**Kick-off: field-fitted RJ45 plug, unshielded, Cat6A**

Installers run solid-core cable to cameras, access points and switches. They want to fit the plug on site, with no crimp tool, and put the run straight into the device. We expect 500,000 a year.

**Cable.** Four pairs, solid copper, 23 to 26 AWG (0.57 to 0.40 mm), insulation 0.86 to 1.20 mm, jacket 6.0 to 8.5 mm. Wiring to T568A or B.

**Jack, to IEC 60603-7.** Nose 11.68 x 6.60 mm. Eight contacts at 1.02 mm pitch, their edges 6.02 mm from the opposite face. Latch 6.1 mm wide as far as its shoulders, 5.89 mm behind the front stop, then 3.25 mm.

**Targets**
- 10 Gb/s over 100 m, with the plug crosstalk that a Cat6A jack expects.
- 100 W of power over Ethernet, up to 57 V: 0.48 A a contact, continuous.
- Terminated by hand with 100 N or less. The installer carries only a stripper and cutters.
- The cable in the plug, and the latched plug in its jack, each hold a straight 50 N pull.
- A thumb frees the latch with 10 N or less; 750 matings.
- No more than 48 mm long, 16 mm wide and 21 mm high, to fit inside camera housings.
- Dry indoor use, -10 to 60 °C; plastics to UL 94 V-0.

**Our shop.** We are a connector maker with moulding and stamping. Moulded walls go down to 1.0 mm, or 0.7 mm in easy-flowing resins. The press blanks strip but can't coin it.

# The design

**Why the wires can't go straight to the contacts**

An ordinary plug pierces each wire under its own contact. Here the thickest insulation is 1.20 mm and the contact pitch is 1.02 mm, so eight wires won't lie side by side at that pitch. Piercing also needs a crimp tool. The wires must end further back, where there is room, and something must join the two places.

One choice is a set of eight long stampings, contact at one end and wire terminal at the other. Each would have its own shape, and every crosstalk correction would mean new dies. I choose a 1.0 mm FR4 circuit board with two layers of tracks. It needs only two kinds of stamping, eight of each, and the crosstalk is tuned in the artwork.

**Eight forks in a 14 mm body**

Each wire is pushed into a slotted fork that cuts the insulation and grips the copper. The fork is 0.4 mm phosphor bronze, 2.0 mm wide, with a 0.33 mm slot. That is 0.07 mm under the thinnest copper and 0.24 mm under the thickest. The thick wire will leave a permanent set in the tines, so a used plug must not be refitted to thinner wire.

Eight forks in one row across the plug would take at least 8 x 2.0 = 16 mm, the whole width allowed, before any walls. So four stand across the front and two along each side. The front four are at 2.0 mm pitch and would touch in line, so alternate ones are set 1.3 mm back, which leaves 0.9 mm between their faces.

**Closing on eight wires by hand**

I estimate 145 N to seat eight 23 AWG wires. A lid pushed straight down would need all of it, against a limit of 100 N. A hinged cap is a lever. Round bosses under its walls press the wire holder 10.6 mm behind the hinge, in line with the forks' centre. A thumb at the rear of the roof is 16.3 mm behind the hinge, so it needs 145 x 10.6 / 16.3 = 94 N, and the hinge bar takes the other 51 N.

Pressing the flange needs only 63 N but puts about 82 N on the bar. The bar is 2.0 mm thick and each loaded end overhangs its web by about 0.75 mm to the load's centre: 41 x 0.75 / 0.785 = 39 MPa, which polycarbonate bears. The cap's jaws are weaker and I expect them to reach yield there, so they must be thickened. The instructions will also say to press the roof.

The holder is guided before it cuts. The carrier's web and two posts hold it with 0.1 mm at each end, and the posts stand 1.85 mm above the fork tips. Its wire channels are 1.25 mm wide, which clears 1.20 mm insulation. Their outer ends narrow to 0.8 mm and pinch even 0.86 mm wire, so that the laced wires stay put.

**A latch that bends enough and still holds**

The latch springs from a post at the nose's tip. Its shoulders stand 0.6 mm above the edge of the jack's catch, and the leaf is 1.1 mm thick. A channel under it frees about 5.6 mm of length. With the thumb well behind the leaf, I take the bending as even: strain is roughly 1.1 x 0.6 / 5.6² = 2.1 %, or about 48 MPa, against a yield near 62. A channel 1.6 mm shorter would give 4.1 %, or about 95 MPa, well past yield. Entering a jack, the leaf is loaded at its shoulders, which strains its root half as much again: about 73 MPa. That is past yield, so its thickness, length and 0.6 mm overlap must be reworked before release.

A full press bends the leaf further. Two teeth on the cap stop the pad when the leaf's end has turned about 15°, or 0.267 rad: 1.1 x 0.267 / (2 x 5.6) = 2.6 %, or about 60 MPa on average. The root sees 60 x 14.0 / 11.2 = 75 MPa, which the rework must also bring down. The shoulders have then dropped about 0.75 mm, which clears the catch. Teeth no higher than the cap's ramp would let the leaf turn about 19° and average 75 MPa.

The channel eats into the post. Its floor therefore rises from 1.0 to 0.5 mm deep at the front, and it ends 1.3 mm behind the nose's face, which leaves a neck of about 1.7 mm. Run 0.4 mm further forward, it would leave only 1.4 mm. This is the main compromise in the housing, and the check returns to it.

**Holding jackets from 6.0 to 8.5 mm**

A moulded clamp that grips 6.0 mm would crush 8.5 mm, and one sized for 8.5 would leave 6.0 loose. A bought tie of V-0 nylon 66, 1.8 mm wide and rated 36 N, suits both. Ordinary nylon ties are mostly V-2, which would miss the brief. It sits in a 2.8 mm gap, round a neck shared by carrier and cap. The neck is cut away on one side, so the tie bears on the jacket for about 100 degrees and draws it onto teeth 0.4 mm high. It also ties the two halves together.

**Materials and how the shop makes them**

- **Housing, carrier and cap** are injection moulded in V-0 polycarbonate. It is tough enough for the latch and snaps, and damp air hardly changes its size, which matters for the nose.
- **Housing.** A long rear core forms the inside and side slides form the windows. The contact slots are 0.56 mm wide at 1.02 mm pitch, which leaves 0.46 mm ribs. That is under our 1.0 mm moulding limit, so the slots are sawn afterwards and deburred.
- **Carrier and cap** use side slides, and a rear slide for the flange. The cap's upper and lower jaws sit side by side, so the two mould halves can form them.
- **Wire holder.** The 2.0 mm pitch less a 1.25 mm channel leaves 0.75 mm ribs. V-0 nylon 6 fills these, in a straight-pull mould. But the reliefs for the forks cut them to 0.28 mm in places, under our 0.7 mm limit, so the comb must be redrawn.
- **Blades and forks** are blanked from phosphor bronze strip. Blades get gold over nickel for the matings, forks tin over nickel. The fork's mouth stays square, as blanked, since our press can't coin a bevel to slice the insulation. Square mouths may cut harder, so the closing force must be measured with them before release.

**Order of assembly**

1. Solder the forks into the board in a jig. The carrier goes on once they are cold, since polycarbonate softens near 145 °C.
2. Slide board and carrier into the housing until 1.7 mm short of home.
3. Lay the cap in and push home. The hinge bar enters the cap's jaws and four barbs click into windows.
4. Press the blades into the board from outside, one at a time, because only the board's edges are backed.
5. Test continuity and withstand voltage.
6. On site, the installer laces the holder, sets it on the forks, shuts the cap, then tightens and trims the tie.

**Check against the brief**

- **Jack sizes:** met. Nose 11.68 x 6.60 mm, pitch 1.02 mm, contact edges at 6.02 mm, shoulders 5.89 mm behind the stop, latch 6.1 then 3.25 mm wide.
- **Size:** met. 43.0 mm long from latch tip to rear panel, 14.15 mm wide and 18.4 mm high.
- **Cable range:** met on size. The bore is 8.7 mm and the teeth bite 0.2 mm into the largest jacket. The grip on copper is to be tested at both ends of the range. The order of colours in the holder sets T568A or B.
- **10 Gb/s and crosstalk:** missed for now. The board is drawn without its tracks, which must still be laid out for the jack's windows and trimmed on first samples.
- **100 W:** to be tested, once the tracks are laid out. The contacts are narrowest in the blade's two tails, at 0.38 x 0.35 = 0.13 mm² each, so 0.48 A is under 4 A/mm² even if one tail carries it all. The thin board tracks will run warmer, by an amount that depends on their layout. A rating of 1.5 A for a single contact isn't shown either, and waits for the same tracks.
- **Closing by hand, 100 N:** missed, by estimate. The roof's rear needs 94 N, but the hinge gives, and the cap may shut there with the holder about 1 mm short. It must then be pressed over the middle of the roof, about 13.6 mm behind the hinge, where 145 N of resistance needs 113 N. Cap and carrier strength under a 100 N press is also unproven. Before release the wires must be made to cut in two stages, so that the peak stays under 100 x 13.6 / 10.6 = 128 N. How far apart the two groups must bite has still to be worked out, and samples must show that all still end deep enough in their forks. The drawing doesn't have this yet: all eight wires cut together.
- **Cable pull, 50 N:** to be tested. I estimate that the tie and teeth hold about that, with no margin. The grip on a 6.0 mm jacket and the hold of the carrier's barbs have still to be worked out.
- **Latch pull, 50 N:** not shown, and a weak point. The load acts about 2.9 mm above the post's neck: 50 x 2.9 / (6.1 x 1.7² / 6) = 49 MPa, against a yield near 62. A 1.4 mm neck would see 73 MPa and take a set. The sum leaves out the notch at the channel's end and the lower yield at 60 °C. The neck must be recalculated with both, and thickened if it falls short. Samples must be pulled.
- **Latch release, 10 N:** met by sum. 48 MPa x 1.23 mm³ over the 11.2 mm lever at mid-leaf is about 5 N. Pressing the pad right down onto the cap takes the leaf's root past yield, until it is reworked.
- **750 matings:** missed by sum, since the leaf passes yield on entering the jack. Once reworked, to be tested, latch and gold together.
- **500,000 a year:** not shown. That is 4 million blades pressed one at a time, so cycle times must be worked out.
- **Environment:** the four moulded parts and the bought tie are specified in V-0 plastics. That target is met only once a V-0 tie of this width and strength has been sourced, which must be done before release. Nothing seals, which suits dry indoor use. The temperature range is to be tested.

design.py (build123d, millimetres) builds the pieces and their assembly, and ends with product, the parts list, where each made piece names the folder of its shop programs. Its other words: bodies: what moves as one, the first standing still; joins: how the copies of a body hold; joints: a tree, each at 0 in the pose drawn; after: joints that move first; holds_by: the pair that keeps a setting, or hand, or load; stops: copies that meet at the end of a range; cables: drawn only; order: each copy with the way it comes from, and how far; show: about six seconds of the product at work; stands: false if it is held, hung or bolted down; mounted: what a wall, door or bench holds; comes_out: pulls right out; prop: only held or worked on; flexes: a piece that bends as the hinge; in_place: wound, tied or threaded where it sits; limbs: a latch, tab or flap that bends as part of its piece; yearly: how many are made in a year; spec: the ratings, loads, sizes and flows of such a product; aside: pushed off its place meanwhile; tools: tool points with their payload.

FILE: design.py
"""Toolless Cat6A RJ45 field termination plug, fitted to its cable.

The pieces lie down: x runs back from the nose's face, z rises from the contact side to the latch, -y is the near side.
"""
from math import cos, radians, sin, tan

from build123d import *


DRAFT = 0.6  # degrees
SLOPE = tan(radians(DRAFT))
WALL, GAP, PLAY, ROUND = 1.2, 0.1, 0.2, 0.4

# Nose, blades and latch: RJ45 plug to IEC 60603-7
NOSE_W, NOSE_H, NOSE_L = 11.68, 6.6, 13.55
STOP_X, STOP_Z = 1.0, 5.3  # the step either side of the latch's post, which meets the jack's stop
PITCH, SLOT_W, SLOT_DEPTH, BLADE_Z = 1.02, 0.56, 1.65, NOSE_H - 6.02
SAW_D = 8
SAW_PATH = [(0.3 - SAW_D / 2, 1.4), (0.3 - SAW_D / 2, SLOT_DEPTH - SAW_D / 2), (4.2, SLOT_DEPTH - SAW_D / 2)]  # down the front face, and along the nose
PIN_Y = [(3.5 - k) * PITCH for k in range(8)]  # contacts 1 to 8
LATCH_W, STEM_W, PAD_W, FLARE_Z = 6.1, 3.25, 7.0, (13.2, 14.6)
TIP_X, ROOT_X = -1.05, 2.55
SHOULDER_X, JACK_CATCH_Z = STOP_X + 5.89, 8.4  # the shoulders lie 5.89 behind the stop, and bear on the edge of the jack's catch
SHOULDER_TOP, SHOULDER_L = 9.0, 0.6
LEAF_TOP, LEAF_T = 7.9, 1.1
LEAF_R, STEM_R = 6, 2  # blends on the leaf's stretched face, at its root and before the stem
ROOT, HEEL, ELBOW, KNEE = (ROOT_X, LEAF_TOP - LEAF_T), (SHOULDER_X, 8.0), (12.0, 11.2), (13.0, 15.7)
UNDERSIDE = [(ROOT_X, STOP_Z), ROOT, HEEL]
LEAF = [(TIP_X, STOP_Z), *UNDERSIDE, (SHOULDER_X, SHOULDER_TOP), (SHOULDER_X - SHOULDER_L, SHOULDER_TOP), (ROOT_X, LEAF_TOP), (TIP_X, LEAF_TOP)]
RELIEF_X, RELIEF_D = 1.3, 1.0  # round-ended channel in the nose's roof, which frees the leaf as far as its post and leaves that a 1.7 neck
RELIEF_TIP = 0.5
PAD = [(14.0, 14.9), (16.5, 16.3), (16.5, 17.3), (15.7, 17.4), (15.3, 16.95), (14.6, 16.9), (14.2, 16.35), KNEE]
STEM = [(5.1, 8.55), HEEL, (13.0, 10.3), *PAD, ELBOW, (6.0, 9.55)]

# Housing
BODY_W, BOTTOM, BODY_END, WALL_TOP = 14.15, -1.0, 35.75, 11.8
CHANNEL_X, CHANNEL_W = 15.3, 11.8
WALL_CURVE = [(15.2, NOSE_H), (16.0, 9.3), (17.5, 10.55), (19.4, 11.4), (22.0, WALL_TOP)]
NOTCH_X, NOTCH_Z = (23.0, 30.1), 10.4
CATCH_X, WINDOW_L, WINDOW_Z = (24.4, 28.6), 2.8, (6.4, 8.55)
NOSE_WINDOW_X, NOSE_WINDOW_Z = (11.5, NOSE_L), (2.6, 5.6)
REAR_WINDOW_X, REAR_WINDOW_Z = (28.75, 30.85), (1.65, 4.0)
CRESCENTS = [(5.5, 4.6, 1.45), (3.1, 1.6, 1.1)]  # outer length, inner length, half width
GROOVE_W, RAIL_W, TROUGH_Z = 9.3, 8.2, 0.6  # board groove, the rails over it, and the trough under the board
FLOOR_X, FLOOR_Z = 4.6, 1.25  # the floor steps down behind the blades, so that the slots end bluntly
HOOK_X, HOOK_Y, HOOK_Z = (CHANNEL_X - 0.05, 18.3), 4.85, (4.5, 5.9)  # hooks that hold the carrier down under the hinge

# Board and contacts
BOARD_Z, BOARD_T = SLOT_DEPTH, 1.0
BOARD_TOP = BOARD_Z + BOARD_T
BOARD_X, BOARD_W = (0.8, 15.4, 28.5, 33.4), (9.1, 11.5, 9.4)  # tongue, middle and tail
BLADE_X, BLADE_L, BLADE_T = 2.3, 3.7, 0.35
TAIL_W, TAIL_L, TIP_W, TAIL_HOLE, TAIL_PITCH = 0.38, 1.5, 0.16, 0.45, 1.2  # two tails, whose corners bite their plated holes by 0.07
SPLAY, NOTCH = 0.05, (0.36, 0.45)  # each stands outside its hole's centre and is freed by notches, so that it springs against the barrel
FORK_T, LEG_W, LEG_L, LEG_HOLE = 0.4, 0.6, 1.5, 0.8  # soldered leg
FORK_W, FORK_TIP_W, FORK_H, MOUTH_W, MOUTH_H = 2.0, 1.7, 4.3, 1.1, 0.7
FORK_SLOT, FORK_ROOT = 0.33, 0.8
FRONT_X, FORK_PITCH = (24.2, 22.9), 2.0  # front forks, staggered so that spread tines can't touch
SIDE_X, SIDE_Y = (28.5, 31.5), 3.6
TAILS = {k + 1: (BLADE_X, y) for k, y in enumerate(PIN_Y)}
FRONT_FORKS = {pin: (FRONT_X[k % 2], (1.5 - k) * FORK_PITCH) for k, pin in enumerate((1, 2, 7, 8))}
FORKS = FRONT_FORKS | {3: (SIDE_X[0], SIDE_Y), 6: (SIDE_X[1], SIDE_Y), 4: (SIDE_X[1], -SIDE_Y), 5: (SIDE_X[0], -SIDE_Y)}

# Carrier
INNER_W = CHANNEL_W - 2 * GAP
DECK_Z, FRONT_TOP, BULKHEAD_X, JACKET_X = BOARD_TOP + WALL, 5.5, 33.6, 34.8
ARM_X, ARM_Y, ARM_T, ARM_BARB = (11.6, 17.3), 2.8, 1.0, 0.35
CORNER_T, TONGUE_W, BARB = 1.1, 3.8, 0.4
HINGE_X, HINGE_Z, BAR_D, BAR_L = 16.2, 9.3, 2.0, 7.2
PIN_D, PIN_L = 1.2, 9.1  # the bar steps down in the upper jaws, to leave them a stronger neck
GUIDE_X, GUIDE_Y, GUIDE_Z, LEAD = 21.4, (3.0, 4.2), 8.8, 0.5  # the web's rear face and two posts find the holder before the forks do
WEB_W = 4.6  # carries the bar
WEB = [(ARM_X[1], DECK_Z), (GUIDE_X, DECK_Z), (GUIDE_X, GUIDE_Z - LEAD), (GUIDE_X - LEAD, GUIDE_Z + 0.2), (18.0, 10.0), (HINGE_X, 10.0), (15.9, 8.5), (ARM_X[1], 7.3)]
OPEN = 52  # degrees at which the cap stops on the carrier, just short of the latch's pad, which bars a wider swing

# Neck and flange, half on the carrier and half on the cap
SPLIT_Z, PLATE_X, NECK_X, FLANGE_X, END_X = 6.85, 35.9, 37.1, 39.9, 41.7
PLATE_TOP, FLANGE_TOP = 13.05, 17.05
AXIS_Z, BORE, BORE_R = 7.9, 8.7, 3.2  # passes jackets of 6 to 8.5
CAP_NECK_Y = -0.4
CARRIER_NECK_Y = -3.3  # cut back, so that the tie wraps the jacket by 100 degrees
NECK = BORE + 2 * WALL
GRIP_X, GRIP_L, GRIP_H = (NECK_X + 0.3, FLANGE_X - 0.9), 0.7, 0.4  # saw teeth that bite the jacket either side of the tie
TIE_WINDOW, TIE_WINDOW_Y, TIE_WINDOW_Z = (2.8, 2.1), 3.3, (1.1, 14.9)

# Cap
CAP_TOP, CAP_EDGE_Z, CAP_INSIDE_W = AXIS_Z + NECK / 2, 7.4, 9.3
CHEEK_W, CHEEK_Z = 13.9, (8.9, 11.6)  # below the bar the cheeks narrow, to swing between the housing's walls
TOE_R = 3.4  # the cheeks' toes run in a seat of the housing, which keeps the jaws on the bar
TOE_X, TOE_Z, RAMP_END = 13.65, 7.05, 22.6
CHEEK = [(TOE_X, TOE_Z), (14.65, 9.6), (16.45, 11.65), (19.35, 13.05), (RAMP_END, CAP_TOP)]
LIP = [(15.2, TOE_Z), (15.6, 8.9), (17.1, 10.65), (19.35, 11.9)]
RAMP_X, RAMP_Z, TOOTH_X, TOOTH_Y, TOOTH_W = 18.5, 11.65, 17.6, 1.4, 1.25
TOOTH_TOP = 12.55  # the teeth stop the latch's pad before its leaf yields
SKIRT_X, SKIRT_Z, LUG_X = (18.6, 21.6), 4.5, 34.6
JAW_Y, JAW_R, PIN_R = BAR_L / 2 + GAP, BAR_D / 2 + GAP, PIN_D / 2 + GAP
JAW_X, PIN_X = HINGE_X - JAW_R, HINGE_X - PIN_R
LOWER_JAW = [(HINGE_X, HINGE_Z - TOE_R), (HINGE_X + 0.5, 7.2), (HINGE_X + 0.5, HINGE_Z - 0.5), (JAW_X, HINGE_Z), CHEEK[0]]  # its lip rises behind the bar
POCKET_X, POCKET_Z = [(19.4, 22.6), (34.1, 35.7)], (8.8, 10.3)
CATCH_L, CATCH_H = 2.2, 0.6
PRESS_X = sum(x for x, _ in FORKS.values()) / len(FORKS)
PRESS_R, PRESS_H = 3.0, 0.45  # a round boss under each wall presses the holder over the forks' centre

# Wire holder
HOLDER_X, COMB_X, SHOULDER_Z, HOLDER_TOP = (GUIDE_X + GAP, BULKHEAD_X - GAP), 25.1, SPLIT_Z, 10.0
WELL_X, WELL_W, CROSS_W, WELL_TOP = (25.5, 26.9), 4.2, 7.1, 8.2  # T-shaped well: its cross slot brings each front core in line with its fork
WIRE_Z, WIRE_D, CHANNEL, FUNNEL, RELIEF_W = 5.1, 1.0, 1.25, 1.4, 0.8  # a channel, which clears the thickest core, leads it on both sides of its fork
THROAT, THROAT_L = 0.8, 0.4  # its outer end pinches insulation of 0.86 to 1.2

# Tie and cable
CABLE_D, CABLE_L = 7.0, 44
CABLE_Y = (CABLE_D - BORE) / 2 + GRIP_H
TIE_X, TIE_W, TIE_T, TIE_HEAD, TIE_BEND_Z = (NECK_X + FLANGE_X) / 2, 1.8, 0.8, (2.6, 3.2, 2.7), 9
TIE_NECK, TIE_WRAP, TIE_BITE = 61, (-64, 99), 0.15  # degrees round the carrier's neck and the jacket, into which it is drawn
HEIGHT = JACKET_X + CABLE_L


def span(ends):
    """Middle and length of a range; a single number is a width about the middle plane."""
    return (sum(ends) / 2, abs(ends[1] - ends[0])) if isinstance(ends, tuple) else (0, ends)


def block(x, y, z, draft=0, mode=Mode.ADD):
    """Extrudes a rectangle from z[0] to z[1], narrowing by the draft."""
    (cx, length), (cy, width) = span(x), span(y)
    with BuildSketch(Plane((cx, cy, z[0]), (1, 0, 0), (0, 0, z[1] - z[0]))) as base:
        Rectangle(length, width)
    extrude(base.sketch, span(z)[1], taper=draft, mode=mode)


def room(x, width, z, r=0):
    """One step of the housing's inside, from x to the rear. Its sizes hold at the nose's face and grow by the draft."""
    cz, height = span(z)
    with BuildSketch(Plane((BODY_END, 0, cz), (0, 1, 0), (-1, 0, 0))) as rear:
        Rectangle(width + 2 * SLOPE * BODY_END, height + 2 * SLOPE * BODY_END)
        if r:
            fillet(rear.vertices(), r + SLOPE * BODY_END)
    extrude(rear.sketch, BODY_END - x, taper=DRAFT)


def fork_slots(width):
    """A slot for each fork."""
    with BuildSketch() as slots:
        for pin, place in FORKS.items():
            with Locations(place):
                Rectangle(FORK_W + 2 * GAP, width, rotation=90 * (pin in FRONT_FORKS))
    return slots.sketch


def rooms():
    """The inside of the nose, the channel under the latch, and the trough under the board."""
    with BuildPart() as inside:
        room(BOARD_X[0] - 0.05, GROOVE_W, (BOARD_Z - 0.15, BOARD_TOP))  # the jack's springs press the board to this groove's roof
        room(WALL + GAP, RAIL_W, (BOARD_Z, STOP_Z - WALL))
        room(FLOOR_X, RAIL_W, (FLOOR_Z, BOARD_TOP))
        room(ROOT_X, LATCH_W + 2 * PLAY, (ROOT[1] - RELIEF_D, NOSE_H + GAP))
        room(NOSE_WINDOW_X[0], GROOVE_W, (BOARD_Z, NOSE_H + GAP))
        room(NOSE_L + WALL, GROOVE_W, (TROUGH_Z, BOARD_TOP + 1), ROUND)
    return inside.part


def relief():
    """The channel's front end, under the latch's leaf."""
    with BuildPart() as end:
        with BuildSketch(Plane.XZ) as side:
            Polygon(ROOT, (RELIEF_X, ROOT[1]), (RELIEF_X, ROOT[1] - RELIEF_TIP), (ROOT_X, ROOT[1] - RELIEF_D), align=None)
            fillet(side.vertices().group_by(Axis.X)[0], RELIEF_TIP / 2)
        extrude(amount=LATCH_W / 2 + PLAY, both=True)
    return end.part


def channel():
    """The room between the housing's walls, above the board's ledges, with the seat for the toes of the cap's cheeks."""
    with BuildPart() as inside:
        block((CHANNEL_X, END_X), CHANNEL_W, (BOARD_Z, CAP_TOP), -DRAFT)
        for y in (HOOK_Y, BODY_W), (-BODY_W, -HOOK_Y):
            block(HOOK_X, y, HOOK_Z, mode=Mode.SUBTRACT)
        with BuildSketch(Plane.XZ):
            with Locations((HINGE_X, HINGE_Z)):
                Circle(TOE_R + GAP)
            Rectangle(END_X, HINGE_Z, align=Align.MIN, mode=Mode.INTERSECT)
        extrude(amount=CHANNEL_W / 2, both=True)
    return inside.part


def hook_windows():
    """A window in the floor under each hook, through which the mould forms it."""
    with BuildPart() as windows:
        for sign in 1, -1:
            block(HOOK_X, (sign * (GROOVE_W / 2 - GAP), sign * (CHANNEL_W + GAP) / 2), (HOOK_Z[0], BOTTOM), -DRAFT)
    return windows.part


def bore():
    """The cable's way through bulkhead, neck and flange."""
    with BuildPart() as way:
        with BuildSketch(Plane.YZ.offset(JACKET_X)):
            with Locations((0, AXIS_Z)):
                RectangleRounded(BORE, BORE, BORE_R)
        extrude(amount=END_X + 1 - JACKET_X)
        with BuildSketch():
            with Locations([(x, -BORE / 2) for x in GRIP_X]):
                Polygon((0, 0), (GRIP_L, 0), (GAP, GRIP_H), (0, GRIP_H), align=None)
        extrude(amount=CAP_TOP, mode=Mode.SUBTRACT)
    return way.part


def tie_windows(z):
    """Two windows in the flange, for the tie at a bent exit."""
    with BuildPart() as windows:
        with BuildSketch(Plane.YZ.offset(FLANGE_X)):
            with Locations((TIE_WINDOW_Y, z), (-TIE_WINDOW_Y, z)):
                Rectangle(*TIE_WINDOW)
        extrude(amount=END_X + 1 - FLANGE_X)
    return windows.part


def rear_end(plate_z, flange_z, corner_r, window_z, neck_y):
    """Flange, far wall, rear plate and part of the neck, from the split up or down to the given heights."""
    up = flange_z > SPLIT_Z
    with BuildPart() as end:
        block((NECK_X - 0.5, END_X), BODY_W, (SPLIT_Z, flange_z), DRAFT)
        fillet(end.edges().filter_by(Axis.X).group_by(Axis.Z)[-1 if up else 0], corner_r)
        block((BULKHEAD_X, FLANGE_X), (-BODY_W, BODY_W / 2 - WALL), (SPLIT_Z, flange_z), -DRAFT, Mode.SUBTRACT)  # gap for the tie
        if up:  # the far wall rises to the flange as a gusset
            with BuildSketch(Plane.XZ):
                Polygon((PLATE_X, plate_z), (NECK_X, plate_z), (FLANGE_X, flange_z), (PLATE_X, flange_z), align=None)
            extrude(amount=BODY_W, both=True, mode=Mode.SUBTRACT)
        with BuildPart() as plate:
            block((PLATE_X, NECK_X), BODY_W, (SPLIT_Z, plate_z), DRAFT)
            if up:  # lead-in past the ends of the housing's walls
                chamfer(plate.edges().filter_by(Axis.Y).group_by(Axis.Z)[0].sort_by(Axis.X)[0], 0.4)
            fillet(plate.edges().filter_by(Axis.X).group_by(Axis.Z)[-1 if up else 0], 0.4)
        with BuildSketch(Plane.YZ.offset(END_X - 0.5)):  # raised panel on the rear face
            with Locations((0, SPLIT_Z)):
                RectangleRounded(BODY_W - 1, 2 * abs(flange_z - SPLIT_Z) - 1, corner_r - 0.3)
        extrude(amount=0.7)
        with BuildSketch(Plane.YZ.offset(NECK_X - 0.5)):  # neck, open on the far side so that the tie bears on the jacket
            with Locations((0, AXIS_Z)):
                RectangleRounded(NECK, NECK, BORE_R + WALL)
            with Locations((neck_y, AXIS_Z)):
                Rectangle(NECK, 2 * NECK, align=(Align.MIN, Align.CENTER), mode=Mode.SUBTRACT)
        extrude(amount=FLANGE_X - NECK_X + 1)
        split(bisect_by=Plane.XY.offset(SPLIT_Z), keep=Keep.TOP if up else Keep.BOTTOM)
        add(tie_windows(window_z), mode=Mode.SUBTRACT)
    return end.part


def housing_shot():
    """The housing as it leaves the mould."""
    with BuildPart() as housing:
        with BuildSketch(Plane.XZ) as body:
            with BuildLine():
                Spline(*WALL_CURVE, tangents=[(0.1, 1), (1, 0)])
                Polyline(WALL_CURVE[-1], (NOTCH_X[0] - 0.4, WALL_TOP), (NOTCH_X[0], NOTCH_Z), (NOTCH_X[1], NOTCH_Z), (NOTCH_X[1] + 0.4, WALL_TOP),
                         (BODY_END, WALL_TOP), (BODY_END, BOTTOM), (CHANNEL_X, BOTTOM), (NOSE_L, BOTTOM + 0.5), (NOSE_L, NOSE_H), WALL_CURVE[0])
            make_face()
            fillet(body.vertices().group_by(Axis.X)[-1].sort_by(Axis.Y)[-1], 0.6)  # the cap's rear plate swings past this corner
        extrude(amount=BODY_W / 2, both=True)
        chamfer([e for e in housing.edges() if e.center().Z < BOTTOM + 0.4 and abs(e.center().Y) > 1], 0.4)
        with BuildPart() as nose:
            with BuildSketch(Plane.XZ) as side:  # with the front stop, a step in its corner
                Polygon((SLOPE * STOP_Z, 0), (NOSE_L, 0), (NOSE_L, NOSE_H), (STOP_X, NOSE_H), (STOP_X, STOP_Z), (0, STOP_Z), align=None)
                fillet([v for v in side.vertices() if v.X < NOSE_L and v.Y in (0, NOSE_H)], 0.55)
            extrude(amount=NOSE_W / 2, both=True)
            fillet([e for e in nose.edges() if abs(e.center().Y) > 1 and e.center().X < NOSE_L - 1], 0.3)
        add([rooms(), channel(), hook_windows()], mode=Mode.SUBTRACT)

        with BuildSketch(Plane.XZ) as leaf:  # latch, as far as its shoulders
            Polygon(*LEAF, align=None)
            fillet([v for v in leaf.vertices() if v.Y > NOSE_H and v.X < 0], 0.35)
            fillet([v for v in leaf.vertices() if v.Y > SHOULDER_TOP - GAP and v.X < SHOULDER_X - GAP], 2.5)
            fillet([v for v in leaf.vertices() if v.Y > LEAF_TOP - GAP and abs(v.X - ROOT_X) < GAP], LEAF_R)
        extrude(amount=LATCH_W / 2, both=True)
        add(relief(), mode=Mode.SUBTRACT)
        with BuildPart():  # stem and ridged thumb pad
            with BuildSketch(Plane.XZ) as stem:
                Polygon(*STEM, align=None)
                fillet([v for v in stem.vertices() if 10 < v.Y < 15], 0.8)
                fillet([v for v in stem.vertices() if v.Y >= KNEE[1]], 0.4)
            extrude(amount=PAD_W / 2, both=True)
            with BuildSketch(Plane.YZ):
                Polygon((STEM_W / 2, NOSE_H), (PAD_W / 2, NOSE_H), (PAD_W / 2, FLARE_Z[1]), (STEM_W / 2, FLARE_Z[0]), align=None)
                mirror(about=Plane.YZ)
            extrude(amount=HINGE_X, mode=Mode.SUBTRACT)
        fillet(housing.edges().sort_by_distance((STEM[0][0], 0, STEM[0][1]))[0], STEM_R)

        for y in (RAIL_W / 2, BODY_W), (-BODY_W, -RAIL_W / 2):  # windows
            block(NOSE_WINDOW_X, y, NOSE_WINDOW_Z, mode=Mode.SUBTRACT)
            block(REAR_WINDOW_X, y, REAR_WINDOW_Z, mode=Mode.SUBTRACT)
            for x in CATCH_X:
                block((x - WINDOW_L / 2, x + WINDOW_L / 2), y, WINDOW_Z, mode=Mode.SUBTRACT)
        for sign in 1, -1:  # crescent reliefs on the nose
            with BuildSketch(Plane.XZ.offset(sign * NOSE_W / 2)):
                with Locations((NOSE_WINDOW_X[0], span(NOSE_WINDOW_Z)[0])):
                    for outer, inner, half in CRESCENTS:
                        Ellipse(outer, half)
                        Ellipse(inner, half - 0.15, mode=Mode.SUBTRACT)
                    Rectangle(NOSE_L, NOSE_H, align=(Align.MAX, Align.CENTER), mode=Mode.INTERSECT)
            extrude(amount=-sign * GAP, mode=Mode.SUBTRACT)
    return housing.part


def make_housing():
    with BuildPart() as housing:
        add(housing_shot())
        with BuildSketch(*[Plane.XZ.offset(y) for y in PIN_Y]):  # blade slots, which run on up the front face
            with BuildLine():
                Polyline(*SAW_PATH)
                offset(amount=SAW_D / 2)
            make_face()
        extrude(amount=SLOT_W / 2, both=True, mode=Mode.SUBTRACT)
    return housing.part

def make_carrier():
    side, barb_y, wall_x = INNER_W / 2, GROOVE_W / 2 + SLOPE * NOSE_L + ARM_BARB, ARM_X[1] + CORNER_T
    with BuildPart() as carrier:
        block((ARM_X[1], BULKHEAD_X), INNER_W, (BOARD_TOP, DECK_Z))  # deck, on the board
        with BuildSketch(Plane.XY.offset(BOARD_TOP)) as plan:  # cross wall, corner blocks, and two barbed arms for the nose windows
            Polygon((wall_x, 0), (wall_x, side), (BOARD_X[1], side), (BOARD_X[1], side - CORNER_T), (ARM_X[1], side - CORNER_T),
                    (ARM_X[1], ARM_Y + ARM_T), (NOSE_L - GAP, ARM_Y + ARM_T), (NOSE_L - GAP, barb_y), (NOSE_L - 0.5, barb_y), (ARM_X[0], barb_y - 0.8),
                    (ARM_X[0], ARM_Y), (ARM_X[1], ARM_Y), (ARM_X[1], 0), align=None)
            fillet([v for v in plan.vertices() if abs(v.X - ARM_X[1]) < GAP and v.Y > 1], 0.3)
            mirror(about=Plane.XZ)
        extrude(amount=FRONT_TOP - BOARD_TOP)
        block((ARM_X[1], GUIDE_X - WALL), CAP_INSIDE_W - 2 * PLAY, (BOARD_TOP, FRONT_TOP))  # takes the web's pull out to the hooks
        for y in (CAP_INSIDE_W / 2 - PLAY, side), (-side, PLAY - CAP_INSIDE_W / 2):  # the corner blocks are cut down to slide under the housing's hooks
            block((CHANNEL_X, wall_x), y, (HOOK_Z[0] - 0.15, FRONT_TOP), mode=Mode.SUBTRACT)
        with BuildPart() as tongue:
            block(ARM_X, TONGUE_W, (BOARD_TOP, FRONT_TOP))
            fillet(tongue.edges().group_by(Axis.X)[0].sort_by(Axis.Z)[-1], WALL)
            block((ARM_X[0] + WALL, ARM_X[1]), TONGUE_W - 2 * WALL, (BOARD_TOP, FRONT_TOP - WALL), mode=Mode.SUBTRACT)
        with BuildSketch(Plane.XZ):  # the open cap's cross plate lands flat on this slope
            foot = HINGE_X + (HINGE_Z - TOE_Z - (HINGE_Z - FRONT_TOP) * cos(radians(OPEN))) / sin(radians(OPEN))
            Polygon((foot, FRONT_TOP), (ARM_X[1], FRONT_TOP), (ARM_X[1], FRONT_TOP + (ARM_X[1] - foot) * tan(radians(OPEN))), align=None)
        extrude(amount=TONGUE_W / 2, both=True)
        with BuildSketch(Plane.XZ):
            Polygon(*WEB, align=None)
        extrude(amount=WEB_W / 2, both=True)
        block((ARM_X[1] + WALL, GUIDE_X - WALL), WEB_W - 2 * WALL, (BOARD_TOP, GUIDE_Z - WALL), DRAFT, Mode.SUBTRACT)  # cored from below
        with Locations((HINGE_X, 0, HINGE_Z)):  # hinge bar
            Cylinder(BAR_D / 2, BAR_L, rotation=(90, 0, 0))
            Cylinder(PIN_D / 2, PIN_L, rotation=(90, 0, 0))

        with BuildSketch(Plane.XY.offset(BOARD_Z)):  # skirts beside the board, with barbs for the rear windows
            x0, x1, edge = REAR_WINDOW_X[0] + GAP, REAR_WINDOW_X[1] - GAP, BOARD_W[2] / 2 + GAP
            Polygon((x0, edge), (BULKHEAD_X, edge), (BULKHEAD_X, side), (x1, side), (x1, side + GAP + BARB), (x1 - 0.5, side + GAP + BARB), (x0, side), align=None)
            mirror(about=Plane.XZ)
        extrude(amount=DECK_Z - BOARD_Z)
        with BuildSketch(Plane.YZ):  # the barbs lean as the housing's walls do when they spread
            Polygon((side + GAP + BARB / 2, BOARD_Z), (BODY_W, BOARD_Z), (side + GAP + BARB, DECK_Z), align=None)
            mirror(about=Plane.YZ)
        extrude(amount=BULKHEAD_X, mode=Mode.SUBTRACT)
        block((BULKHEAD_X, PLATE_X + 0.5), INNER_W, (BOARD_Z, SPLIT_Z))
        with BuildPart() as posts:  # guide the holder and stop the jacket; the cores pass between them
            block((BULKHEAD_X, JACKET_X), 2 * GUIDE_Y[1], (SPLIT_Z, GUIDE_Z))
            chamfer(posts.edges().group_by(Axis.Z)[-1].sort_by(Axis.X)[0], LEAD)
        block((BULKHEAD_X, JACKET_X), 2 * GUIDE_Y[0], (DECK_Z, GUIDE_Z), mode=Mode.SUBTRACT)
        add(rear_end(BOTTOM, BOTTOM, 0.5, TIE_WINDOW_Z[0], CARRIER_NECK_Y))
        add(bore(), mode=Mode.SUBTRACT)
        extrude(fork_slots(FORK_T + 2 * GAP), DECK_Z, mode=Mode.SUBTRACT)  # these brace the forks
        extrude(Pos(0, 0, BOARD_TOP) * fork_slots(FORK_T + 2 * (GAP + PLAY)), LEAD, taper=30, mode=Mode.SUBTRACT)  # lead-in for the forks' tips
        with BuildSketch(Plane.XY.offset(BOARD_TOP)):  # room for the solder
            with Locations(*FORKS.values()):
                Circle(LEG_HOLE / 2 + 0.3)
        extrude(amount=PLAY, mode=Mode.SUBTRACT)
    return carrier.part


def make_cap():
    side, inside = INNER_W / 2, CAP_INSIDE_W / 2
    under_ramp = RAMP_Z - WALL - GAP
    with BuildPart() as cap:
        with BuildSketch(Plane.XZ) as wall:  # side walls
            with BuildLine():
                Spline(*CHEEK, tangents=[(0.1, 1), (1, 0)])
                Polyline(CHEEK[-1], (NECK_X - GAP, CAP_TOP), (NECK_X - GAP, SPLIT_Z), (BULKHEAD_X, SPLIT_Z), (BULKHEAD_X, CAP_EDGE_Z), (SKIRT_X[1] + WALL, CAP_EDGE_Z),
                         (SKIRT_X[1], CAP_EDGE_Z - WALL), (SKIRT_X[1], SKIRT_Z), (SKIRT_X[0], SKIRT_Z), (SKIRT_X[0], TOE_Z), CHEEK[0])
            make_face()
            with Locations((PRESS_X, CAP_EDGE_Z - PRESS_H + PRESS_R)):
                Circle(PRESS_R)
        extrude(amount=side, both=True)
        fillet([e for e in cap.edges() if abs(e.center().Y) > 1 and e.center().Z > RAMP_Z - 1], 0.6)
        block((NOSE_L - 1, END_X), CAP_INSIDE_W, (SKIRT_Z, FLANGE_TOP), DRAFT, Mode.SUBTRACT)
        with BuildSketch(Plane.XZ):  # roof, and the ramp that clears the latch's pad
            Polygon((RAMP_X, RAMP_Z), CHEEK[-1], (NECK_X - GAP, CAP_TOP), (NECK_X - GAP, CAP_TOP - WALL), (RAMP_END + 0.2, CAP_TOP - WALL), (RAMP_X, under_ramp), align=None)
        extrude(amount=inside, both=True)
        with BuildSketch(Plane.XZ):  # cross plate before the bar
            Polygon(CHEEK[0], (TOE_X + GAP, TOE_Z + 0.4), (JAW_X - 0.6, HINGE_Z - GAP), (JAW_X, HINGE_Z), (JAW_X, TOE_Z + 0.5), (JAW_X - 0.4, TOE_Z), align=None)
        extrude(amount=inside, both=True)

        with BuildPart():  # features of one side, mirrored
            with BuildSketch(Plane.XZ.offset(TOOTH_Y)):  # tooth behind the bar
                Polygon((TOOTH_X, TOOTH_TOP), (RAMP_X, TOOTH_TOP), (RAMP_X, under_ramp), (TOOTH_X, under_ramp), align=None)
            extrude(amount=TOOTH_W / 2, both=True)
            with BuildSketch(Plane.XZ.offset(WEB_W / 2 + PLAY)):  # lower jaw, which takes the closing force into the side wall
                with BuildLine():
                    Polyline(*LOWER_JAW)
                    RadiusArc(LOWER_JAW[0], LOWER_JAW[-1], TOE_R)
                make_face()
                with Locations((HINGE_X, HINGE_Z)):
                    Circle(JAW_R, mode=Mode.SUBTRACT)
            extrude(amount=side - WEB_W / 2 - PLAY)
            block((PIN_X, TOOTH_X), (-inside, -JAW_Y), (DECK_Z, HINGE_Z), mode=Mode.SUBTRACT)  # open under the upper jaw, for the mould
            with BuildSketch(Plane.XZ.offset(JAW_Y)):  # upper jaw, over the bar's end
                add(wall.sketch_local)
                Polygon((NOSE_L, TOE_Z), (PIN_X, TOE_Z), (PIN_X, HINGE_Z), (HINGE_X, HINGE_Z + PIN_D / 2), (HINGE_X + WALL, HINGE_Z + PIN_R), (HINGE_X + WALL, CAP_TOP), (NOSE_L, CAP_TOP),
                        align=None, mode=Mode.INTERSECT)
                with Locations((HINGE_X, HINGE_Z)):
                    Circle(PIN_R, mode=Mode.SUBTRACT)
            extrude(amount=inside - JAW_Y)
            with BuildSketch(Plane.XZ.offset(inside)):  # cheek
                with BuildLine():
                    Spline(*LIP)
                    Polyline(LIP[-1], (LIP[-1][0], CAP_TOP), (NOSE_L, CAP_TOP), (NOSE_L, TOE_Z), LIP[0])
                make_face()
                add(wall.sketch_local, mode=Mode.INTERSECT)
            extrude(amount=CHEEK_W / 2 - inside)
            with BuildSketch(Plane.YZ):
                Polygon((-side, 0), (-side, CHEEK_Z[0]), (-CHEEK_W / 2, CHEEK_Z[1]), (-CHEEK_W / 2, 0), align=None)
            extrude(amount=RAMP_END, mode=Mode.SUBTRACT)
            for x in CATCH_X:  # catches, with a 40 degree lead-in
                with BuildSketch(Plane.YZ.offset(x)):
                    top = WINDOW_Z[1] - PLAY
                    Polygon((-side, CAP_EDGE_Z), (-side, top), (-side - CATCH_H, top), (-side - CATCH_H, CAP_EDGE_Z + CATCH_H / tan(radians(40))), align=None)
                extrude(amount=CATCH_L / 2, both=True)
            with BuildPart() as ridge:  # for a fingernail, in the wall's notch
                with Locations((span(NOTCH_X)[0], -side, NOTCH_Z + GAP + WALL / 2)):
                    Box(span(NOTCH_X)[1] - 2 * GAP, WALL, WALL)
                fillet(ridge.edges().group_by(Axis.Y)[0], 0.5)
            with BuildPart() as lug:  # covers the wall's rear corner
                block((LUG_X, PLATE_X + 0.5), (SLOPE * (PLATE_TOP - SPLIT_Z) - BODY_W / 2, -inside), (WALL_TOP + GAP, PLATE_TOP))
                fillet(lug.edges().filter_by(Axis.X).group_by(Axis.Z)[-1].sort_by(Axis.Y)[0], 0.4)
            mirror(about=Plane.XZ)
        for x in POCKET_X:
            for y in (side - GAP, side), (-side, GAP - side):
                block(x, y, POCKET_Z, mode=Mode.SUBTRACT)
        add(rear_end(PLATE_TOP, FLANGE_TOP, 2.0, TIE_WINDOW_Z[1], CAP_NECK_Y))
        add(bore(), mode=Mode.SUBTRACT)
    return cap.part


def wire_ways(plane, places, width):
    """Channels that are open below, with a funnel and a round seat."""
    with BuildSketch(plane) as ways:
        with Locations([(u, DECK_Z) for u in places]):
            SlotCenterToCenter(2 * (WIRE_Z - DECK_Z), width, rotation=90)
            Polygon((-FUNNEL / 2, 0), (FUNNEL / 2, 0), (0, FUNNEL), align=None)
    return ways.sketch


def make_holder():
    width, front_y = CAP_INSIDE_W - 2 * GAP, [y for _, y in FRONT_FORKS.values()]
    with BuildPart() as holder:
        block(HOLDER_X, width, (SHOULDER_Z, HOLDER_TOP), DRAFT)
        block(HOLDER_X, width, (SHOULDER_Z, DECK_Z), DRAFT)
        block((COMB_X, HOLDER_X[1]), INNER_W, (SHOULDER_Z, DECK_Z), DRAFT)  # the cap's bosses bear on these shoulders
        block((HOLDER_X[0] + WALL, END_X), CROSS_W, (WELL_TOP, HOLDER_TOP), mode=Mode.SUBTRACT)
        with BuildPart(mode=Mode.SUBTRACT) as well:
            block(WELL_X, CROSS_W, (DECK_Z, WELL_TOP), DRAFT)
            block((WELL_X[0], END_X), WELL_W, (DECK_Z, WELL_TOP), DRAFT)
            fillet([e for e in well.edges() if abs(e.center().X - WELL_X[1]) < GAP and e.length > WELL_TOP - DECK_Z], ROUND)
        extrude(wire_ways(Plane.YZ.offset(WELL_X[0] + GAP), front_y, THROAT), -WELL_X[0], mode=Mode.SUBTRACT)
        extrude(wire_ways(Plane.YZ.offset(HOLDER_X[0] + THROAT_L), front_y, CHANNEL), WELL_X[0] - HOLDER_X[0], mode=Mode.SUBTRACT)
        extrude(wire_ways(Plane.XZ, SIDE_X, THROAT), INNER_W / 2, both=True, mode=Mode.SUBTRACT)
        extrude(wire_ways(Plane.XZ, SIDE_X, CHANNEL), INNER_W / 2 - THROAT_L, both=True, mode=Mode.SUBTRACT)
        extrude(Pos(0, 0, DECK_Z) * fork_slots(RELIEF_W), FORK_H + PLAY - WALL, taper=DRAFT, mode=Mode.SUBTRACT)  # reliefs for the tines
    return holder.part


def board_outline():
    with BuildSketch() as outline:
        for k, width in enumerate(BOARD_W):
            with Locations((BOARD_X[k], 0)):
                Rectangle(BOARD_X[k + 1] - BOARD_X[k], width, align=(Align.MIN, Align.CENTER))
        fillet(outline.vertices(), 0.5)
    return outline.sketch


def make_board():
    with BuildPart() as board:
        with BuildSketch():
            add(board_outline())
            with Locations(*TAILS.values()), GridLocations(TAIL_PITCH, 0, 2, 1):
                Circle(TAIL_HOLE / 2, mode=Mode.SUBTRACT)
            with Locations(*FORKS.values()):
                Circle(LEG_HOLE / 2, mode=Mode.SUBTRACT)
        extrude(amount=BOARD_T)
    return board.part


def make_blade():
    """y = 0 is the edge that seats on the board."""
    middle = TAIL_PITCH / 2 + SPLAY
    with BuildPart() as blade:
        with BuildSketch() as flat:
            Rectangle(BLADE_L, BOARD_Z - BLADE_Z, align=(Align.CENTER, Align.MAX))
            fillet(flat.vertices().group_by(Axis.Y)[0], 0.6)
            Rectangle(2 * (middle + NOTCH[0]) + TAIL_W, 2 * NOTCH[1], mode=Mode.SUBTRACT)
            with Locations((middle, BOARD_T), (-middle, BOARD_T)):
                Rectangle(TAIL_W, BOARD_T + NOTCH[1], align=(Align.CENTER, Align.MAX))
                Polygon((-TAIL_W / 2, 0), (TAIL_W / 2, 0), (TIP_W / 2, TAIL_L - BOARD_T), (-TIP_W / 2, TAIL_L - BOARD_T), align=None)
            fillet([v for v in flat.vertices() if -NOTCH[1] - 0.01 < v.Y < GAP], 0.17)
        extrude(amount=BLADE_T / 2, both=True)
    return blade.part


def fork_blank():
    """The fork without its slot; y = 0 is the shoulder that seats on the board."""
    with BuildSketch() as flat:
        Polygon((0, 0), (FORK_W / 2, 0), (FORK_W / 2, FORK_H / 2), (FORK_TIP_W / 2, FORK_H), (0, FORK_H), align=None)
        mirror(about=Plane.YZ)
        Rectangle(LEG_W, LEG_L, align=(Align.CENTER, Align.MAX))
        fillet([v for v in flat.vertices() if v.Y < -1 or abs(v.X) > LEG_W and v.Y != FORK_H / 2], FORK_T / 2)
        Polygon((-MOUTH_W / 2, FORK_H), (-FORK_SLOT / 2, FORK_H - MOUTH_H), (FORK_SLOT / 2, FORK_H - MOUTH_H), (MOUTH_W / 2, FORK_H), align=None, mode=Mode.SUBTRACT)
    return flat.sketch


def make_fork():
    """Insulation displacement contact (IDC)."""
    with BuildPart() as fork:
        with BuildSketch():
            add(fork_blank())
            with Locations((0, FORK_ROOT + FORK_H / 2)):
                SlotOverall(FORK_H, FORK_SLOT, rotation=90, mode=Mode.SUBTRACT)
        extrude(amount=FORK_T / 2, both=True)
    return fork.part


def tie(mode):
    """The bought tie, drawn shut. The mode keeps or drops its head end."""
    near, top = -NECK / 2, AXIS_Z + NECK / 2
    with BuildPart() as strap:
        with BuildSketch(Plane.YZ) as loop:  # round the neck, then the jacket's underside and far side
            with BuildLine():
                bend = CenterArc((near + BORE_R + WALL, top - NECK + BORE_R + WALL), BORE_R + WALL, 180, TIE_NECK)
                wrap = CenterArc((CABLE_Y, AXIS_Z), CABLE_D / 2 - TIE_BITE, *TIE_WRAP)
                Line(bend @ 1, wrap @ 0)
                Polyline(wrap @ 1, (CAP_NECK_Y, top), (near, top), bend @ 0)
            bundle = make_face().face()
            offset(amount=TIE_T)
            add(bundle, mode=Mode.SUBTRACT)
            with Locations((near - TIE_T, AXIS_Z + 1.4)), GridLocations(0, 0.6, 1, 11):  # ratchet teeth
                Rectangle(0.2, 0.25, mode=Mode.SUBTRACT)
            with Locations((near + BORE_R + WALL, top - NECK + BORE_R + WALL)), PolarLocations(BORE_R + WALL + TIE_T, 8, 184, TIE_NECK - 3):
                Rectangle(0.2, 0.25, mode=Mode.SUBTRACT)
        extrude(amount=TIE_W / 2, both=True)
        with BuildPart() as head:
            with Locations((0, near + 0.3, top + 0.7)):
                Box(*TIE_HEAD)
            fillet(head.edges(), 0.5)
        block(TIE_W, (near - TIE_T, near), (top, top + 2.3))  # tail, cut short
        block(2 * TIE_W, BODY_W, (TIE_BEND_Z, FLANGE_TOP), mode=mode)
    return strap.part


def make_tie_strap():
    return tie(Mode.SUBTRACT)


def make_tie_head():
    return tie(Mode.INTERSECT)


def make_cable():
    with BuildPart() as jacket:
        Cylinder(CABLE_D / 2, CABLE_L, align=(Align.CENTER, Align.CENTER, Align.MIN))
    return jacket.part


UP = Pos(0, 0, HEIGHT) * Rot(0, 90, 0)


def at(x, y, z):
    """A point of the lying plug, in the standing one."""
    return [z, y, HEIGHT - x]


def core(pin):
    """The way of one core: out of the jacket, down the well, through its fork and out of the comb."""
    x, y = FORKS[pin]
    ahead, aside = [0, 0, 1], [0, y / abs(y), 0]
    if pin in FRONT_FORKS:
        way = [((JACKET_X, y / 2, AXIS_Z + 0.5), ahead), ((WELL_X[1] + 1, y / 2, AXIS_Z), ahead), ((span(WELL_X)[0], y, WIRE_Z + 1), [-1, 0, 0]),
               ((WELL_X[0] - 0.3, y, WIRE_Z), ahead), ((HOLDER_X[0] + GAP, y, WIRE_Z), ahead)]
    else:
        way = [((JACKET_X, aside[1] * (1.6 if x == SIDE_X[1] else 0.5), WIRE_Z + 1.2), ahead), ((x, aside[1] * (WELL_W / 2 + 0.3), WIRE_Z), aside), ((x, aside[1] * (INNER_W / 2 - GAP), WIRE_Z), aside)]
    return [["holder" if k else "plug", at(*point), heading] for k, (point, heading) in enumerate(way)]


if __name__ == "__main__":
    blade, fork = make_blade(), make_fork()
    assembly = Compound(children=[
        UP * make_housing(),  # Housing-1
        UP * make_carrier(),  # Carrier-1
        UP * make_cap(),  # Cap-1
        UP * make_holder(),  # Wire holder-1
        UP * Pos(0, 0, BOARD_Z) * make_board(),  # Circuit board-1
        *[UP * Pos(BLADE_X, y, BOARD_Z) * Rot(90, 0, 0) * blade for y in PIN_Y],  # Contact blade
        *[UP * Pos(*FORKS[pin], BOARD_TOP) * Rot(0, 0, 90 * (pin in FRONT_FORKS)) * Rot(90, 0, 0) * fork for pin in TAILS],  # IDC contact
        UP * Pos(TIE_X, 0, 0) * make_tie_strap(),  # Cable tie-1
        UP * Pos(TIE_X, 0, 0) * make_tie_head(),  # Cable tie head-1
        Pos(AXIS_Z, CABLE_Y, 0) * make_cable(),  # Cable-1
    ])

BITE, BITE_LIFT = 12.5, 2.3  # degrees at which the cap meets the holder, when its cores lie in the forks' mouths
PRESS, SPREAD, UNTIE = 13.5, 7, 105  # degrees of latch (shown stiff, turning at its root), housing walls and tie
LIFT = GUIDE_Z - DECK_Z + PLAY  # takes the holder out of its guides
SHORT = 1.7  # the insert waits so far short of home while the cap is laid in
WALL_ROOT_Z = REAR_WINDOW_Z[1] + GAP
FREED = {"tie": UNTIE, "near wall": SPREAD, "far wall": SPREAD}
CAP_AXIS = {"at": at(HINGE_X, 0, HINGE_Z), "axis": [0, -1, 0]}
BLADE_COPIES, FORK_COPIES = ([f"{name}-{pin}" for pin in TAILS] for name in ("Contact blade", "IDC contact"))
T568B = ["#f6d2b0", "#f07818", "#cfe8d0", "#1c66c8", "#c8dcf4", "#1c9c48", "#dcc8b8", "#6c4020"]
TIE = {"bought": "cable tie 1.8 x 71, V-0 nylon 66, 36 N", "material": "PA66 V0", "finish": "#e6e2cc plastic", "grams": 0.05, "flexible": True}

product = {
    "name": "Toolless RJ45 field termination plug, Cat6A unshielded",
    "yearly": 500000,
    "pieces": {
        "Housing": {"folder": "housing", "material": "PC V0", "finish": "clear"},
        "Carrier": {"folder": "carrier", "material": "PC V0", "finish": "#0a62b0 plastic"},
        "Cap": {"folder": "cap", "material": "PC V0", "finish": "#cfccc2 plastic"},
        "Wire holder": {"folder": "holder", "material": "PA6 V0", "finish": "#cfccc2 plastic"},  # nylon fills the comb's 0.75 ribs
        "Circuit board": {"folder": "board", "material": "FR4", "finish": "black"},
        "Contact blade": {"folder": "blade", "material": "phosphor bronze", "finish": "gold"},
        "IDC contact": {"folder": "fork", "material": "phosphor bronze", "finish": "tin"},
        "Cable tie": TIE,
        "Cable tie head": TIE,
        "Cable": {"bought": "Cat6A U/UTP cable, 7 mm jacket, 4 pairs 23 AWG solid", "material": "PVC", "finish": "#0a74b4 plastic", "grams": 2.3, "prop": True},
    },

    "bodies": {"plug": ["Housing-1"], "cap": ["Cap-1"], "holder": ["Wire holder-1"], "tie end": ["Cable tie head-1"]},

    "joins": [*[[copy, "Circuit board-1", "press"] for copy in BLADE_COPIES], *[[copy, "Circuit board-1", "solder"] for copy in FORK_COPIES],
              ["Carrier-1", "Housing-1", "snap"], ["Cable tie-1", "Carrier-1", "tie"]],
    "joints": [
        # The tie is threaded and ratcheted shut, and cut to open
        {"name": "tie", "type": "hinge", "on": "plug", "moves": "tie end", "at": at(TIE_X, -NECK / 2 - TIE_T, TIE_BEND_Z), "axis": [0, 0, -1], "range": [0, UNTIE],
         "flexes": "Cable tie head-1", "holds_by": ["Cable tie head-1", "Cable tie-1"]},
        {"name": "cap", "type": "hinge", "on": "plug", "moves": "cap", **CAP_AXIS, "range": [0, OPEN], "after": FREED, "holds_by": ["Cap-1", "near wall"]},  # both walls catch it
        {"name": "holder", "type": "slide", "on": "plug", "moves": "holder", "at": at(SIDE_X[0], 0, WIRE_Z), "axis": [1, 0, 0], "range": [0, LIFT],
         "after": {**FREED, "cap": OPEN}, "comes_out": True}],
    "limbs": [
        {"name": "latch", "of": "Housing-1", "box": [[ROOT_X, -PAD_W / 2 - GAP, NOSE_H + GAP], [RAMP_X, PAD_W / 2 + GAP, FLANGE_TOP + 1]],
         "at": at(ROOT_X, 0, ROOT[1] + 0.4), "axis": [0, 1, 0], "range": [0, PRESS]},
        *[{"name": name, "of": "Housing-1", "box": [[CHANNEL_X, y[0], WALL_ROOT_Z], [END_X, y[1], CAP_TOP]],
           "at": at(CATCH_X[0], sign * (BODY_W + CHANNEL_W) / 4, WALL_ROOT_Z), "axis": [0, 0, sign], "range": [0, SPREAD]}
          for name, sign, y in (("near wall", -1, (-BODY_W, -INNER_W / 2)), ("far wall", 1, (INNER_W / 2, BODY_W)))]],
    "stops": [{"joint": "cap", "at": 0, "between": ["Cap-1", "Carrier-1"]}, {"joint": "cap", "at": OPEN, "between": ["Cap-1", "Carrier-1"]},
              {"joint": "latch", "at": PRESS, "between": ["latch", "Cap-1"]}, {"joint": "holder", "at": 0, "between": ["Wire holder-1", "Carrier-1"]}],
    "cables": [{"d": WIRE_D, "finish": f"{colour} plastic", "through": core(pin)} for pin, colour in enumerate(T568B, 1)],  # the cable's cores, untwisted
    "order": [
        {"put": ["Housing-1"]},
        {"group": "insert", "steps": [
            {"put": ["Circuit board-1"]},
            {"put": FORK_COPIES, "from": [1, 0, 0], "travel": 10},  # soldered in a jig, before the carrier, which doesn't bear the heat
            {"put": ["Carrier-1"], "from": [1, 0, 0], "travel": 10}]},
        {"put": ["@insert"], "from": [0, 0, -1], "travel": 40},
        # The installer lays holder and cable in under the open cap; they are listed before it
        {"put": ["Wire holder-1"], "from": [1, 0, 0], "travel": 15},
        {"put": ["Cable-1"], "from": [1, 0, 0], "travel": 15},
        # Pushed home, the insert brings its bar into the cap's jaws, and the cap is captive
        {"put": ["Cap-1"], "aside": dict.fromkeys(["Carrier-1", "Circuit board-1", *FORK_COPIES, "Wire holder-1", "Cable-1"], [0, 0, -SHORT]),
         "path": [[4.5, 0, 0], [4.5, 0, -5], [15, 0, -5]]},
        *[{"put": [copy], "from": [-1, 0, 0], "travel": 5} for copy in BLADE_COPIES],  # pressed one at a time, since only its edges back the board
        {"put": ["Cable tie-1", "Cable tie head-1"], "in_place": "tied"}],
    "show": [
        {"move": FREED, "seconds": 0.6}, {"move": {"cap": OPEN}, "seconds": 1}, {"move": {"holder": LIFT}, "seconds": 0.5}, {"move": {"holder": BITE_LIFT}, "seconds": 0.4},
        {"move": {"cap": BITE}, "seconds": 0.6}, {"move": {"cap": 0, "holder": 0}, "seconds": 0.8}, {"move": dict.fromkeys(FREED, 0), "seconds": 0.6},
        {"move": {"latch": PRESS}, "seconds": 0.7}, {"move": {"latch": 0}, "seconds": 0.7}],
    "stands": False, "mounted": ["Housing-1"],  # latched in a jack
    "spec": {"mates": [["Housing-1", "RJ45 plug"]], "swap": {"pull": [0, 0, -1], "grip": "Housing-1", "release": "latch", "tools": False},
             "amps": {"Contact blade-1": 1.5, "IDC contact-1": 1.5},
             "volts": 57, "watts": 100,  # passed on to the powered device, not used up here
             "ip": 20, "size": [18.4, 14.15, None], "grams": 5,
             "loads": [{"on": "Cap-1", "newtons": 100, "way": [-1, 0, 0], "at": at(HOLDER_X[1] - 1, 0, CAP_TOP)},  # a thumb on the roof
                       {"on": "Carrier-1", "newtons": 82, "way": [1, 0, 0], "at": at(HINGE_X, 0, HINGE_Z)},  # the cap's pull on the bar, pressed at the flange against 145 N of wires
                       {"on": "Carrier-1", "newtons": 50, "way": [0, 0, -1], "at": at(FLANGE_X, -NECK / 2, SPLIT_Z)},  # a pull on the cable
                       {"on": "Housing-1", "newtons": 50, "way": [0, 0, 1], "at": at(SHOULDER_X, 0, JACK_CATCH_Z)}]},  # which the jack holds by the latch's shoulders
}
